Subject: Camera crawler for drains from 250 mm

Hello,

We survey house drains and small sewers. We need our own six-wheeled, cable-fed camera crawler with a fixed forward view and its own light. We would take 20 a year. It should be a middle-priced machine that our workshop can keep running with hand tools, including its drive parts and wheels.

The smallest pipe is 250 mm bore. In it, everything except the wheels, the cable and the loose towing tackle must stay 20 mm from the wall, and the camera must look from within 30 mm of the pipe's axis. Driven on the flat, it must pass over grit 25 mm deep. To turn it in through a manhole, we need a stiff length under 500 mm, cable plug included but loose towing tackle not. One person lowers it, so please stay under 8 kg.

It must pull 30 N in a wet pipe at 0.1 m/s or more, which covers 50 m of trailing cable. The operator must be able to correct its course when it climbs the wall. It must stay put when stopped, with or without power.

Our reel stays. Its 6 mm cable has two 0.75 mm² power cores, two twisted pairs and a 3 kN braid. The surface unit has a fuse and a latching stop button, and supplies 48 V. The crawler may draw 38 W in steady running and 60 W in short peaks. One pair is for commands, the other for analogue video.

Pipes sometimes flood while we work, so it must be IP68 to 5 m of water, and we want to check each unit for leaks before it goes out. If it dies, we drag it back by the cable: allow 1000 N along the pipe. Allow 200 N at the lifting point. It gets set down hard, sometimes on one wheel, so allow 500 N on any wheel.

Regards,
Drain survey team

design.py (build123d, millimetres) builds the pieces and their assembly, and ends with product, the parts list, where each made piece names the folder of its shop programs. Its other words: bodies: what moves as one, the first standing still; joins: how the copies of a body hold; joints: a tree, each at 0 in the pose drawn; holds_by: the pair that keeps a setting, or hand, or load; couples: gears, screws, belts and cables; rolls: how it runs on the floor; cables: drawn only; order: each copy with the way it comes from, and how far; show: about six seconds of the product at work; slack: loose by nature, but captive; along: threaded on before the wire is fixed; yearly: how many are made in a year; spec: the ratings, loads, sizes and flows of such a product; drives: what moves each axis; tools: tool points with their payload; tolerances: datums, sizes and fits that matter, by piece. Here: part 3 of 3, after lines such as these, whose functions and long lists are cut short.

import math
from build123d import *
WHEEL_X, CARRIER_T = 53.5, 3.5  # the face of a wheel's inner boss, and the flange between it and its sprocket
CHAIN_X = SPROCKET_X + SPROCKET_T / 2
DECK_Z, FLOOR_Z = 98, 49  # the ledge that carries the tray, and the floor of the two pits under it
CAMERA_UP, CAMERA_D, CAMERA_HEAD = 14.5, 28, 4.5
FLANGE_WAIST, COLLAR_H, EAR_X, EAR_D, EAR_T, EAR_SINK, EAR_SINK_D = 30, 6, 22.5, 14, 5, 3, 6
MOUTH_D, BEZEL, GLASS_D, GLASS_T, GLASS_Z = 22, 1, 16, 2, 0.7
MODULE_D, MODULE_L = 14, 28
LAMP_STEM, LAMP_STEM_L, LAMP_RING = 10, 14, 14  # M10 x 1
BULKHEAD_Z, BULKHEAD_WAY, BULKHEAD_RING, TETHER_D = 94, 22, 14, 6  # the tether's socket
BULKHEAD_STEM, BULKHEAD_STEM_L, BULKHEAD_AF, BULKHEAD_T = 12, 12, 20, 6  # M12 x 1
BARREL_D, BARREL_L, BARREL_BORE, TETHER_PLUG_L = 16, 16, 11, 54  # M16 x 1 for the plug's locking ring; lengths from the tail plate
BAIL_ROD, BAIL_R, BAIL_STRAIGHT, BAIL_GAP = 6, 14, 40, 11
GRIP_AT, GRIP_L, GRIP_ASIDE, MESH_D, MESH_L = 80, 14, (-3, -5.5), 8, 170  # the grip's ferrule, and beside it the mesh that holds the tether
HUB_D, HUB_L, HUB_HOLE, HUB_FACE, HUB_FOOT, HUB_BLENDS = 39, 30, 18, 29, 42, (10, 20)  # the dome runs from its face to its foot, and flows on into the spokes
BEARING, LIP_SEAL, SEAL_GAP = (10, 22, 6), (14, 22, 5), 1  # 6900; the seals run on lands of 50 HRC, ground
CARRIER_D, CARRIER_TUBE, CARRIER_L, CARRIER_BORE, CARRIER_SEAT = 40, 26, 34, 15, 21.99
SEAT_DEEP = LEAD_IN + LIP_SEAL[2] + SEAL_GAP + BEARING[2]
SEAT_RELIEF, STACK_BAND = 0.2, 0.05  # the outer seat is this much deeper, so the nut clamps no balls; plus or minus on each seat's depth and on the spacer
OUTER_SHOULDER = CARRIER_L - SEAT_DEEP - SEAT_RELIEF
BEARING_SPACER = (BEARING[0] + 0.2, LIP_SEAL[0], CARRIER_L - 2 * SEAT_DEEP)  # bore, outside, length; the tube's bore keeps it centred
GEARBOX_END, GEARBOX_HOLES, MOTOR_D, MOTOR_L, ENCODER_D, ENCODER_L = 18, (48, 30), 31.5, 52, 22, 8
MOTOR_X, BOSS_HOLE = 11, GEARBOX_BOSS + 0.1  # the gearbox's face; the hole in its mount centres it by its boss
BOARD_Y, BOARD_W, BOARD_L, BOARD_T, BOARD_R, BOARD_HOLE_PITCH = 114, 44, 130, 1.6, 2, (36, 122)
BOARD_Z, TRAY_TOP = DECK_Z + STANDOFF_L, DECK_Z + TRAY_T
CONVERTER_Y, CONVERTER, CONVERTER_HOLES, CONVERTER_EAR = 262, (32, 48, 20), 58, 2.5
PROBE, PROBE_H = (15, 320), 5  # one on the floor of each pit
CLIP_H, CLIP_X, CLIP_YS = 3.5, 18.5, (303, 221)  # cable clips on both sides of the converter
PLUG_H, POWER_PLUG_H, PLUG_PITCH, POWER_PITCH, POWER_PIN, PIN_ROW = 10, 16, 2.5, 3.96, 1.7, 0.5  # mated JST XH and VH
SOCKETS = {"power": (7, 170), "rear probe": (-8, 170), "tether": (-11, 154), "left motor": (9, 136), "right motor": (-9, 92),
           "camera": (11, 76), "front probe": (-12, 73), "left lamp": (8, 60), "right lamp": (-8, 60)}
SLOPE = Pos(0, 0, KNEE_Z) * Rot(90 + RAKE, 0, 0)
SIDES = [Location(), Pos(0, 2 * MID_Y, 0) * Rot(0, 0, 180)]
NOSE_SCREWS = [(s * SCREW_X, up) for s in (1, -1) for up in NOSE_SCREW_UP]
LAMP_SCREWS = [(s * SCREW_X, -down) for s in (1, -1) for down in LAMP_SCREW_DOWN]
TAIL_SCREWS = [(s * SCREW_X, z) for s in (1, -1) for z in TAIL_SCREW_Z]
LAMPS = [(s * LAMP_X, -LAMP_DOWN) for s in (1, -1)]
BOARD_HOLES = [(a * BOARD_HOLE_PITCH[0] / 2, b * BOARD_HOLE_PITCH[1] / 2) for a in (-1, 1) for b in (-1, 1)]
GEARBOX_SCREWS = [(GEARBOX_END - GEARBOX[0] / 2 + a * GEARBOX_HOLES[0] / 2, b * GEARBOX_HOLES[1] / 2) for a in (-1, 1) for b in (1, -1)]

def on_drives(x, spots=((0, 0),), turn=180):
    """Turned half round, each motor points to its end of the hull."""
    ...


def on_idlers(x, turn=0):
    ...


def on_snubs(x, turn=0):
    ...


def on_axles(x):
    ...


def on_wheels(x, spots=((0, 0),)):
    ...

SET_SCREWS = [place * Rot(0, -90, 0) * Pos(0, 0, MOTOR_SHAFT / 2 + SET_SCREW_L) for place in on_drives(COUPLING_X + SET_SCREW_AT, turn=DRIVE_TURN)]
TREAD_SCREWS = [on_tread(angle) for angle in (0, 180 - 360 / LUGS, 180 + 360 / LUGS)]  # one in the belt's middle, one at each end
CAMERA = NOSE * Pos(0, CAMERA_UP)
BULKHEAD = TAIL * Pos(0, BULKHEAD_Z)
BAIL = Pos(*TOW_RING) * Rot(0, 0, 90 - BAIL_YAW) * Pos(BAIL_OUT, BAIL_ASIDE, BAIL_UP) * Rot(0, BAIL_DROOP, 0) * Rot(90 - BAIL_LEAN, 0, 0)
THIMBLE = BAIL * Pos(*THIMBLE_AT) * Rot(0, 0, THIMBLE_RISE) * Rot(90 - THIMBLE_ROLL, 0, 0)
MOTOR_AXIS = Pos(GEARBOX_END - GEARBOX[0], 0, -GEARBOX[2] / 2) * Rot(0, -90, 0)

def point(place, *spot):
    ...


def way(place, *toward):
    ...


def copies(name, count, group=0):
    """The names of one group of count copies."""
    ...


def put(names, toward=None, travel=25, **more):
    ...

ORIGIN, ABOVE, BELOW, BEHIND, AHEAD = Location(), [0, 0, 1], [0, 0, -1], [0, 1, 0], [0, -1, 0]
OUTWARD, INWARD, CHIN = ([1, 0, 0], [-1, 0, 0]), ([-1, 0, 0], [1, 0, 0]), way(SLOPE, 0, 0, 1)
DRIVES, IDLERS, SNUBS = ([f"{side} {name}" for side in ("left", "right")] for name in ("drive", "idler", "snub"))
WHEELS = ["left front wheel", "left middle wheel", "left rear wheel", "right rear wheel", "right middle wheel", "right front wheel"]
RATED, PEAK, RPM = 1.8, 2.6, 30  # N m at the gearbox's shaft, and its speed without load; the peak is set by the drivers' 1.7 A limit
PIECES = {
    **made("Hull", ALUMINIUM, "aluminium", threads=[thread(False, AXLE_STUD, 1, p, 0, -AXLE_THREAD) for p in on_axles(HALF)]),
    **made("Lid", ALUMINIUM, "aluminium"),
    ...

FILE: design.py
def wheel_body(k):
    counts = {"Wheel": 1, "Tread": 1, "Tread screw": 3, "Insert": 3, "Wheel bearing outer": 2, "Hub seal": 2, "Sprocket carrier": 1, "Wheel sprocket": 1, "Carrier screw": 3}
    return [copy for name, count in counts.items() for copy in copies(name, count, k)]


def wheel_steps(k):
    out, back, n = OUTWARD[k // 3], INWARD[k // 3], k + 1
    near, far = ([f"Wheel bearing {ring}-{2 * k + m}" for ring in ("inner", "outer")] for m in (1, 2))
    seals = [put(name, toward, 10) for name, toward in zip(copies("Hub seal", 2, k), (back, out))]
    screws = [put(name, way(on_wheels(0)[k] * place, 0, 0, 1), 15) for name, place in zip(copies("Tread screw", 3, k), TREAD_SCREWS)]
    return [{"group": WHEELS[k], "steps": [
        put(f"Wheel-{n}"), put(copies("Insert", 3, k), back, 10), put(f"Tread-{n}", in_place="wound"), *screws,
        {"group": f"hub {n}", "steps": [put(f"Sprocket carrier-{n}"), put(near, back, 15), put(f"Bearing spacer-{n}", out), put(far, out, 15), *seals]},
        put(f"@hub {n}", back, 35), put(f"Wheel sprocket-{n}", back, 10), put(copies("Carrier screw", 3, k), back)]},
        put(f"Stub axle-{n}", out, 15), put("@" + WHEELS[k], out, 70), put(f"Hub washer-{n}", out), put(f"Axle nut-{n}", out)]


def drive_body(s):
    counts = {"Motor shaft": 1, "Coupling hub": 1, "Coupling screw": 1, "Coupling ring": 1, "Drive shaft": 1, "Drive bearing inner": 2, "Circlip": 1,
              "Drive sprocket": 1, "Lock washer": 1, "Drive nut": 1}
    return [copy for name, count in counts.items() for copy in copies(name, count, s)]


def motor_steps(s):
    """The set screw is tightened through the hole in the mount. The gearbox's screws are only started, and tightened once the bearing housing has centred the mount."""
    out, n, count = OUTWARD[s], s + 1, len(GEARBOX_SCREWS)
    return [{"group": f"gearmotor {n}", "steps": [
                put([f"{name}-{n}" for name in ("Gearbox", "Motor", "Encoder", "Motor shaft")]), put(f"Gearbox mount-{n}", out, 15),
                {"group": f"coupling {n}", "steps": [put(f"Coupling hub-{n}"), put(f"Coupling screw-{n}", way(SET_SCREWS[s], 0, 0, 1), 10)]},
                put(f"@coupling {n}", out, 15), put(f"Coupling ring-{n}", out, 15)]},
            put(f"@gearmotor {n}", ABOVE, 95), put(copies("Screw seal ring", count, s) + copies("Screw seal lip", count, s), out, 10), put(copies("Gearbox screw", count, s), out, 35),
            put(("Left cladding-1", "Right cladding-1")[s], out, 15)]


def drive_steps(s):
    out, back, n = OUTWARD[s], INWARD[s], s + 1
    near, far = ([f"Drive bearing {ring}-{2 * s + m}" for ring in ("inner", "outer")] for m in (1, 2))
    return [{"group": f"housing {n}", "steps": [
                put(f"Bearing housing-{n}"), put(f"Shaft seal-{n}", out),
                {"group": f"shaft {n}", "steps": [put(f"Drive shaft-{n}"), put(near, out, 40)]},
                put(f"@shaft {n}", back, 40), put(far, out), put(f"Circlip-{n}", out), put(f"Outer shaft seal-{n}", out), put(f"Housing seal-{n}", back)]},
            put(f"@housing {n}", out, 30), put(copies("Housing screw", 2, s), out), put(f"Drive sprocket-{n}", out), put(f"Lock washer-{n}", out), put(f"Drive nut-{n}", out),
            put(f"Idler arm-{n}", out), put(copies("Arm screw", 2, s), out), put(f"Idler sprocket-{n}", out), put(f"Idler bush-{n}", out), put(f"Idler screw-{n}", out),
            put(f"Snub spacer-{n}", out), put(f"Snub sprocket-{n}", out), put(f"Idler bush-{n + 2}", out), put(f"Snub screw-{n}", out, 35)]


CONNECTORS = ["Power connector-1", *copies("Video connector", 2), *copies("Motor connector", 2), *copies("Small connector", 2), *copies("Probe connector", 2)]
TOW_GEAR = ["Tow bail-1", "Bail sleeve-1", "Thimble-1", "Strain loop-1", "Loop sleeve-1", "Cable grip-1", "Rope clip-1", "Cable tie-1"]
PLATE_SCREWS = copies("Plate screw", len(NOSE_SCREWS + LAMP_SCREWS + TAIL_SCREWS))
ORDER = [
    put("Hull-1"),
    put(copies("Leak probe", 2), ABOVE, 95), *motor_steps(0), *motor_steps(1), *drive_steps(0), *drive_steps(1),
    {"group": "lamps", "steps": [
        put("Lamp plate-1"), put(copies("Lamp seal", 2), CHIN), put(copies("Lamp body", 2) + copies("Lamp lens", 2), CHIN), put(copies("Lamp nut", 2), way(SLOPE, 0, 0, -1))]},
    put("Lamp plate seal-1", CHIN), put("@lamps", CHIN, 30), put(PLATE_SCREWS[4:10], CHIN),
    put("Camera seal-1", AHEAD), put("Nose plate-1", AHEAD), put(PLATE_SCREWS[:4], AHEAD),
    {"group": "camera", "steps": [  # the module is glued in last, so that its image stands upright to the flange
        put("Camera flange-1"), put("Camera seal-3", AHEAD), put("Camera body-1", AHEAD, 35), put("Window-1", AHEAD), put("Camera module-1", BEHIND, 35)]},
    put("Camera seal-2", AHEAD), put("@camera", AHEAD, 40), put(copies("Flange screw", 2), AHEAD),

    {"group": "tail", "steps": [put("Tail plate-1"), put("Socket seal-1", BEHIND), put("Tether socket-1", BEHIND), put("Socket nut-1", AHEAD)]},
    put(["Tail plate seal-1", "Tow seal-1"], BEHIND), put("@tail", BEHIND), put(PLATE_SCREWS[10:], BEHIND),
    {"group": "board", "steps": [put("Controller board-1"), put(CONNECTORS, ABOVE)]},
    {"group": "tray", "steps": [
        put("Tray-1"), put(copies("Standoff", len(BOARD_HOLES)), BELOW, 10), put(copies("Clinch nut", 2), BELOW, 10), put("@board", ABOVE), put(copies("Board screw", len(BOARD_HOLES)), ABOVE),
        put("Converter-1", ABOVE), put(copies("Converter screw", 2), ABOVE), put(copies("Cable clip", 4), ABOVE)]},
    put("@tray", ABOVE, 50), put(copies("Tray screw", 2), ABOVE, 50),
    put(["Bonded seal ring-1", "Bonded seal lip-1"], BEHIND),
    {"group": "tow gear", "steps": [
        put(["Tow bail-1", "Bail sleeve-1"]), put("Tow eye-1", along="Tow bail-1"), put("Thimble-1", along="Tow bail-1"), put(["Strain loop-1", "Loop sleeve-1"], in_place="wound"),
        put("Rope clip-1", way(THIMBLE, 1, 0, 0), 50), put("Cable grip-1", way(THIMBLE, 1, 0, 0)),
        put("Cable tie-1", in_place="tied")]},
    put("@tow gear", BEHIND),
    *[step for k in range(6) for step in wheel_steps(k)],
    # With the shoes still off, each open chain drops onto its drive sprocket from above, and the free wheels wind its ends in; no drive has to turn.
    put(copies("Chain", 2), in_place="wound"),
    *[put(f"{name}-{s + 1}", OUTWARD[s], 70) for s in (0, 1) for name in ("Chain shoe", "Shoe screw")],
    {"group": "lid", "steps": [
        put("Lid-1"),
        {"group": "cover", "steps": [put("Top cover-1"), put(copies("Pad nut", 2), BELOW), put("Rear pad-1", ABOVE), put(copies("Pad screw", 2), ABOVE)]}, put("@cover", ABOVE),
        {"group": "eye", "steps": [put("Lifting eye-1"), put(copies("Eye nut", 2), BELOW)]}, put("@eye", ABOVE, 30),
        put(copies("Eye seal ring", 2) + copies("Eye seal lip", 2), BELOW), put(copies("Eye dome nut", 2), BELOW)]},
    put("Lid seal-1", ABOVE), put("@lid", ABOVE), put(copies("Lid screw", 10) + copies("Cover screw", 2), ABOVE),
    put("Plug seal-1", OUTWARD[0]), put("Test plug-1", OUTWARD[0]), put("Tether plug-1", BEHIND),
]

JOINS = [
    *[[name, "Hull-1", "glue"] for name in ("Left cladding-1", "Right cladding-1", *copies("Leak probe", 2))],
    *[[name, "Camera body-1", "glue"] for name in ("Window-1", "Camera module-1")],
    *[[f"{name}-{n}", f"Bearing housing-{n}", "press"] for name in ("Shaft seal", "Outer shaft seal") for n in (1, 2)],
    *[[f"Circlip-{n}", f"Drive shaft-{n}", "snap"] for n in (1, 2)],
    *[[name, "Tray-1", "press"] for name in copies("Standoff", len(BOARD_HOLES)) + copies("Clinch nut", 2)],
    *[[name, "Tray-1", "glue"] for name in copies("Cable clip", 4)],
    *[[name, "Controller board-1", "solder"] for name in CONNECTORS],
    *[[f"Tread-{k + 1}", f"Wheel-{k + 1}", "glue"] for k in range(6)],
    *[[name, f"Sprocket carrier-{k + 1}", "press"] for k in range(6) for name in copies("Wheel bearing outer", 2, k) + copies("Hub seal", 2, k)],
    *[[name, f"Wheel-{k + 1}", "press"] for k in range(6) for name in copies("Insert", 3, k)],  # knurled, and melted in
    ["Thimble-1", "Tow bail-1", "linked"], ["Loop sleeve-1", "Thimble-1", "tie"], ["Rope clip-1", "Strain loop-1", "clamp"], ["Cable tie-1", "Strain loop-1", "tie"],
]


def lead(d, finish, *stations):
    """A cable inside the hull through (place, direction) stations."""
    return {"d": d, "finish": finish, "through": [["hull", list(at), list(toward)] for at, toward in stations]}


def plug_top(name):
    return (*SOCKETS[name], BOARD_Z + BOARD_T + (POWER_PLUG_H if name == "power" else PLUG_H)), BELOW


def over(name, radius, toward):
    """Where a lead that runs level begins its bend down into a plug."""
    x, y, z = plug_top(name)[0]
    return (x, y - toward[1] * radius, z + radius), toward


def clipped(s):
    return [((s * CLIP_X, y, TRAY_TOP + CLIP_H), AHEAD) for y in CLIP_YS]


def in_grip(along):
    """A station of the tether, so far behind the grip's mouth, on its way to the crawler."""
    return ["bail", point(THIMBLE, GRIP_AT + along, *GRIP_ASIDE), way(THIMBLE, -1, 0, 0)]


ENCODER_SOCKETS = [point(place * MOTOR_AXIS, 0, -ENCODER_D / 2 - 5, MOTOR_L + ENCODER_L / 2) for place in on_drives(MOTOR_X)]
CONVERTER_OUT, CONVERTER_IN = [(CONVERTER[0] / 2 - 4, CONVERTER_Y + s * (CONVERTER[1] / 2 - 8), TRAY_TOP + CONVERTER[2] + 5) for s in (-1, 1)]
LAMP_TAILS = [(point(SLOPE, *spot, -LAMP_STEM_L), way(SLOPE, 0, 0, -1)) for spot in LAMPS]
PROBE_TOPS = [(point(side, *PROBE, FLOOR_Z + PROBE_H), ABOVE) for side in SIDES]
SHOULDER_R, SPACER_R = (CARRIER_BORE + BEARING[1]) / 4, (BEARING_SPACER[0] + BEARING_SPACER[1]) / 4  # the middle of the faces that meet a hub's bearings

product = {
    "name": "Six-wheel pipe inspection crawler",
    "yearly": 20,
    "pieces": PIECES,
    "bodies": {
        "hull": ["Hull-1"],
        **{name: drive_body(s) for s, name in enumerate(DRIVES)},
        **{name: wheel_body(k) for k, name in enumerate(WHEELS)},
        **{name: [f"Idler sprocket-{s + 1}"] for s, name in enumerate(IDLERS)},
        **{name: [f"Snub sprocket-{s + 1}"] for s, name in enumerate(SNUBS)},
        "bail": TOW_GEAR,  # the thimble swings in the link as well
    },
    "joins": JOINS,
    "joints": [
        *[{"name": name, "type": "hinge", "on": "hull", "moves": name, "at": point(place, 0, 0, 0), "axis": [1, 0, 0]} for name, place in zip(DRIVES, on_drives(CHAIN_X))],
        *[{"name": name, "type": "hinge", "on": "hull", "moves": name, "at": point(place, 0, 0, 0), "axis": [1, 0, 0]} for name, place in zip(WHEELS, on_axles(WHEEL_X + HUB_L / 2))],
        *[{"name": name, "type": "hinge", "on": "hull", "moves": name, "at": point(place, 0, 0, 0), "axis": [1, 0, 0]} for name, place in zip(IDLERS + SNUBS, on_idlers(CHAIN_X) + on_snubs(CHAIN_X))],
        {"name": "bail", "type": "ball", "on": "hull", "moves": "bail", "at": point(BAIL, 2 - BAIL_R, -6, 0), "axis": way(BAIL, 1, 0, 0), "slack": True, "holds_by": "load"},
    ],
    # The chains run in the open between hull and wheels, with no guard: the stop button is latched before the crawler is handled.
    # 11 teeth drive 13: 25 rpm, 0.17 m/s and 2.1 N m at the wheels of a side. The drive's sprocket lies outside the loop and turns against them.
    "couples": [{"follows": name, "drive": DRIVES[s], "between": [sprocket, f"Drive sprocket-{s + 1}"], "belt": f"Chain-{s + 1}", "crossed": name not in SNUBS} for s in (0, 1) for name, sprocket in (
        *zip(WHEELS[3 * s:3 * s + 3], copies("Wheel sprocket", 3, s)), (IDLERS[s], f"Idler sprocket-{s + 1}"), (SNUBS[s], f"Snub sprocket-{s + 1}"))],
    "rolls": {"along": AHEAD, "wheels": [[name, f"Tread-{k + 1}"] for k, name in enumerate(WHEELS)], "driven_by": WHEELS[0]},  # both sides drive it, and steer by a difference in speed
    "drives": [{"joint": name, "by": [f"Gearbox-{s + 1}", f"Motor shaft-{s + 1}"], "rated": RATED, "peak": PEAK, "speed": 6 * RPM} for s, name in enumerate(DRIVES)],
    "tools": [{"on": "Camera body-1", "at": point(CAMERA, 0, 0, COLLAR_H + CAMERA_HEAD), "payload_kg": 0.1}],
    # 48 V, 0.8 A (1.1 A at peak): from the surface unit, whose fuse and latching stop button cut it and so both drives, by the tether, its plug and socket to the converter.
    # 12 V, 2.8 A (3.8 A at peak): from the isolated converter, 5 A, by its lead to J1 and fuse F1, 5 A. 3.3 V, 50 mA: regulator U5, for controller, video driver, encoders and sensors.
    # Left and right motor, 1.2 A: bridges U2 and U3, which make their own dead time and limit the current to 1.7 A, by the six-core leads on J3 and J4,
    # which bring the Hall encoders back to U1. While U1 starts, the bridges' pull-downs keep both motors off. The worms hold without a brake.
    # Camera, 0.1 A: J5; U7 balances its video for J2 and the tether's second pair, which ends in the surface unit's balun. Commands: the first pair, RS-485, U4.
    # Lamps, 0.13 A each: J6 and J7, dimmed by Q1. Leak probes: J8 and J9, whose three-way plugs fit no lamp's socket. Inertial sensor: U6, on the board.
    "cables": [
        # The tether (2 x 0.75 mm2, two pairs, aramid braid of 3 kN, polyurethane jacket) comes from the reel and runs straight through the grip, whose mesh takes the pull.
        # From the grip to the plug it hangs in a loop of 295 mm; with the bail straight up it needs about 200, so neither loop nor plug is pulled.
        {"d": TETHER_D, "finish": "black rubber", "through": [
            in_grip(GRIP_L + MESH_L + 30), in_grip(0), ["bail", [48, 474, 118], [-0.7, 0.3, -0.6]], ["hull", [9, 528, 96], [-0.7, 0.5, -0.5]],
            ["hull", [-16, 530, 82], [-0.8, -0.4, -0.4]], ["hull", [-23, 456, 83], [0.7, -0.7, 0.2]], ["hull", point(BULKHEAD, 0, 0, TETHER_PLUG_L), AHEAD]]},
        {"d": MESH_D, "finish": "grey steel", "through": [in_grip(GRIP_L + MESH_L), in_grip(GRIP_L)]},
        lead(3, "red plastic", (point(BULKHEAD, 0, 2, -BULKHEAD_STEM_L), AHEAD), ((0, 315, 118), (0.1, -0.6, 0.8)), ((10, 288, 134), (0.3, -1, 0)), (CONVERTER_IN, BELOW)),
        lead(3, "grey plastic", (point(BULKHEAD, -3, -1, -BULKHEAD_STEM_L), AHEAD), *clipped(1), ((2, 201, 106), (-0.8, -0.6, 0.2)), ((-12, 183, 117), (-0.2, -0.8, 0.6)),
             over("tether", 10, AHEAD), plug_top("tether")),
        lead(3, "red plastic", (CONVERTER_OUT, ABOVE), ((11, 236, 134), AHEAD), over("power", 10, AHEAD), plug_top("power")),
        lead(4, "black rubber", (ENCODER_SOCKETS[0], ABOVE), ((-12, 324, 103), (-0.4, -0.9, 0.1)), *clipped(-1), ((-14, 198, 116), (0.2, -0.7, 0.7)), ((-4, 175, 131), (0.55, -0.8, 0.1)),
             over("left motor", 13, AHEAD), plug_top("left motor")),
        lead(4, "black rubber", (ENCODER_SOCKETS[1], ABOVE), ((2, 40, 113), (-0.2, 0.35, 0.9)), ((-4, 58, 130), (-0.3, 1, 0.1)), over("right motor", 14, BEHIND), plug_top("right motor")),
        lead(3, "yellow plastic", (point(CAMERA, 0, 0, COLLAR_H + GLASS_Z - MODULE_L), BEHIND), ((8, 43, 125), (0.3, 0.8, 0.4)), over("camera", 12, BEHIND), plug_top("camera")),
        lead(2, "white plastic", LAMP_TAILS[0], ((17, 35, 95), ABOVE), ((13, 42, 115), (-0.3, 0.5, 0.8)), over("left lamp", 7, BEHIND), plug_top("left lamp")),
        lead(2, "white plastic", LAMP_TAILS[1], ((-12, 35, 95), ABOVE), over("right lamp", 7, BEHIND), plug_top("right lamp")),
        lead(1.5, "blue plastic", PROBE_TOPS[0], ((19, 320, 100), ABOVE), ((21, 303, 110), AHEAD), ((21, 221, 110), AHEAD), ((5, 199, 115), (-0.7, -0.7, 0.2)),
             over("rear probe", 6, AHEAD), plug_top("rear probe")),
        lead(1.5, "blue plastic", PROBE_TOPS[1], ((-18, 41, 95), ABOVE), ((-17, 50, 118), (0.1, 0.8, 0.6)), over("front probe", 6, BEHIND), plug_top("front probe")),
    ],
    "tolerances": {
        "Sprocket carrier": {"general": "ISO 2768-mK", "features": [{"at": [SHOULDER_R, 0, z], "place": STACK_BAND} for z in (SEAT_DEEP, OUTER_SHOULDER)]},
        "Bearing spacer": {"general": "ISO 2768-mK", "datums": [[SPACER_R, 0, 0]], "features": [{"at": [SPACER_R, 0, BEARING_SPACER[2]], "place": STACK_BAND}]},
    },
    "order": ORDER,
    "show": [
        {"light": True, "seconds": 0.5},
        {"move": {"left drive": -450, "right drive": -450}, "seconds": 2.5, "steady": True},
        {"move": {"bail.tilt": 8}, "seconds": 0.5},
        {"move": {"left drive": 0, "right drive": 0}, "seconds": 2.5, "steady": True},
        {"move": {"bail.tilt": 0}, "seconds": 0.5},
    ],
    "spec": {
        "grams": 6000,
        "volts": 48, "watts": 38, "ip": 68,  # to 5 m of water, a tenth of what the lip seals bear
        "loads": [{"on": "Tow eye-1", "newtons": 1000, "way": BEHIND}, {"on": "Lifting eye-1", "newtons": 200, "way": ABOVE},
                  *[{"joint": name, "newton_metres": PEAK} for name in DRIVES]],
    },
}
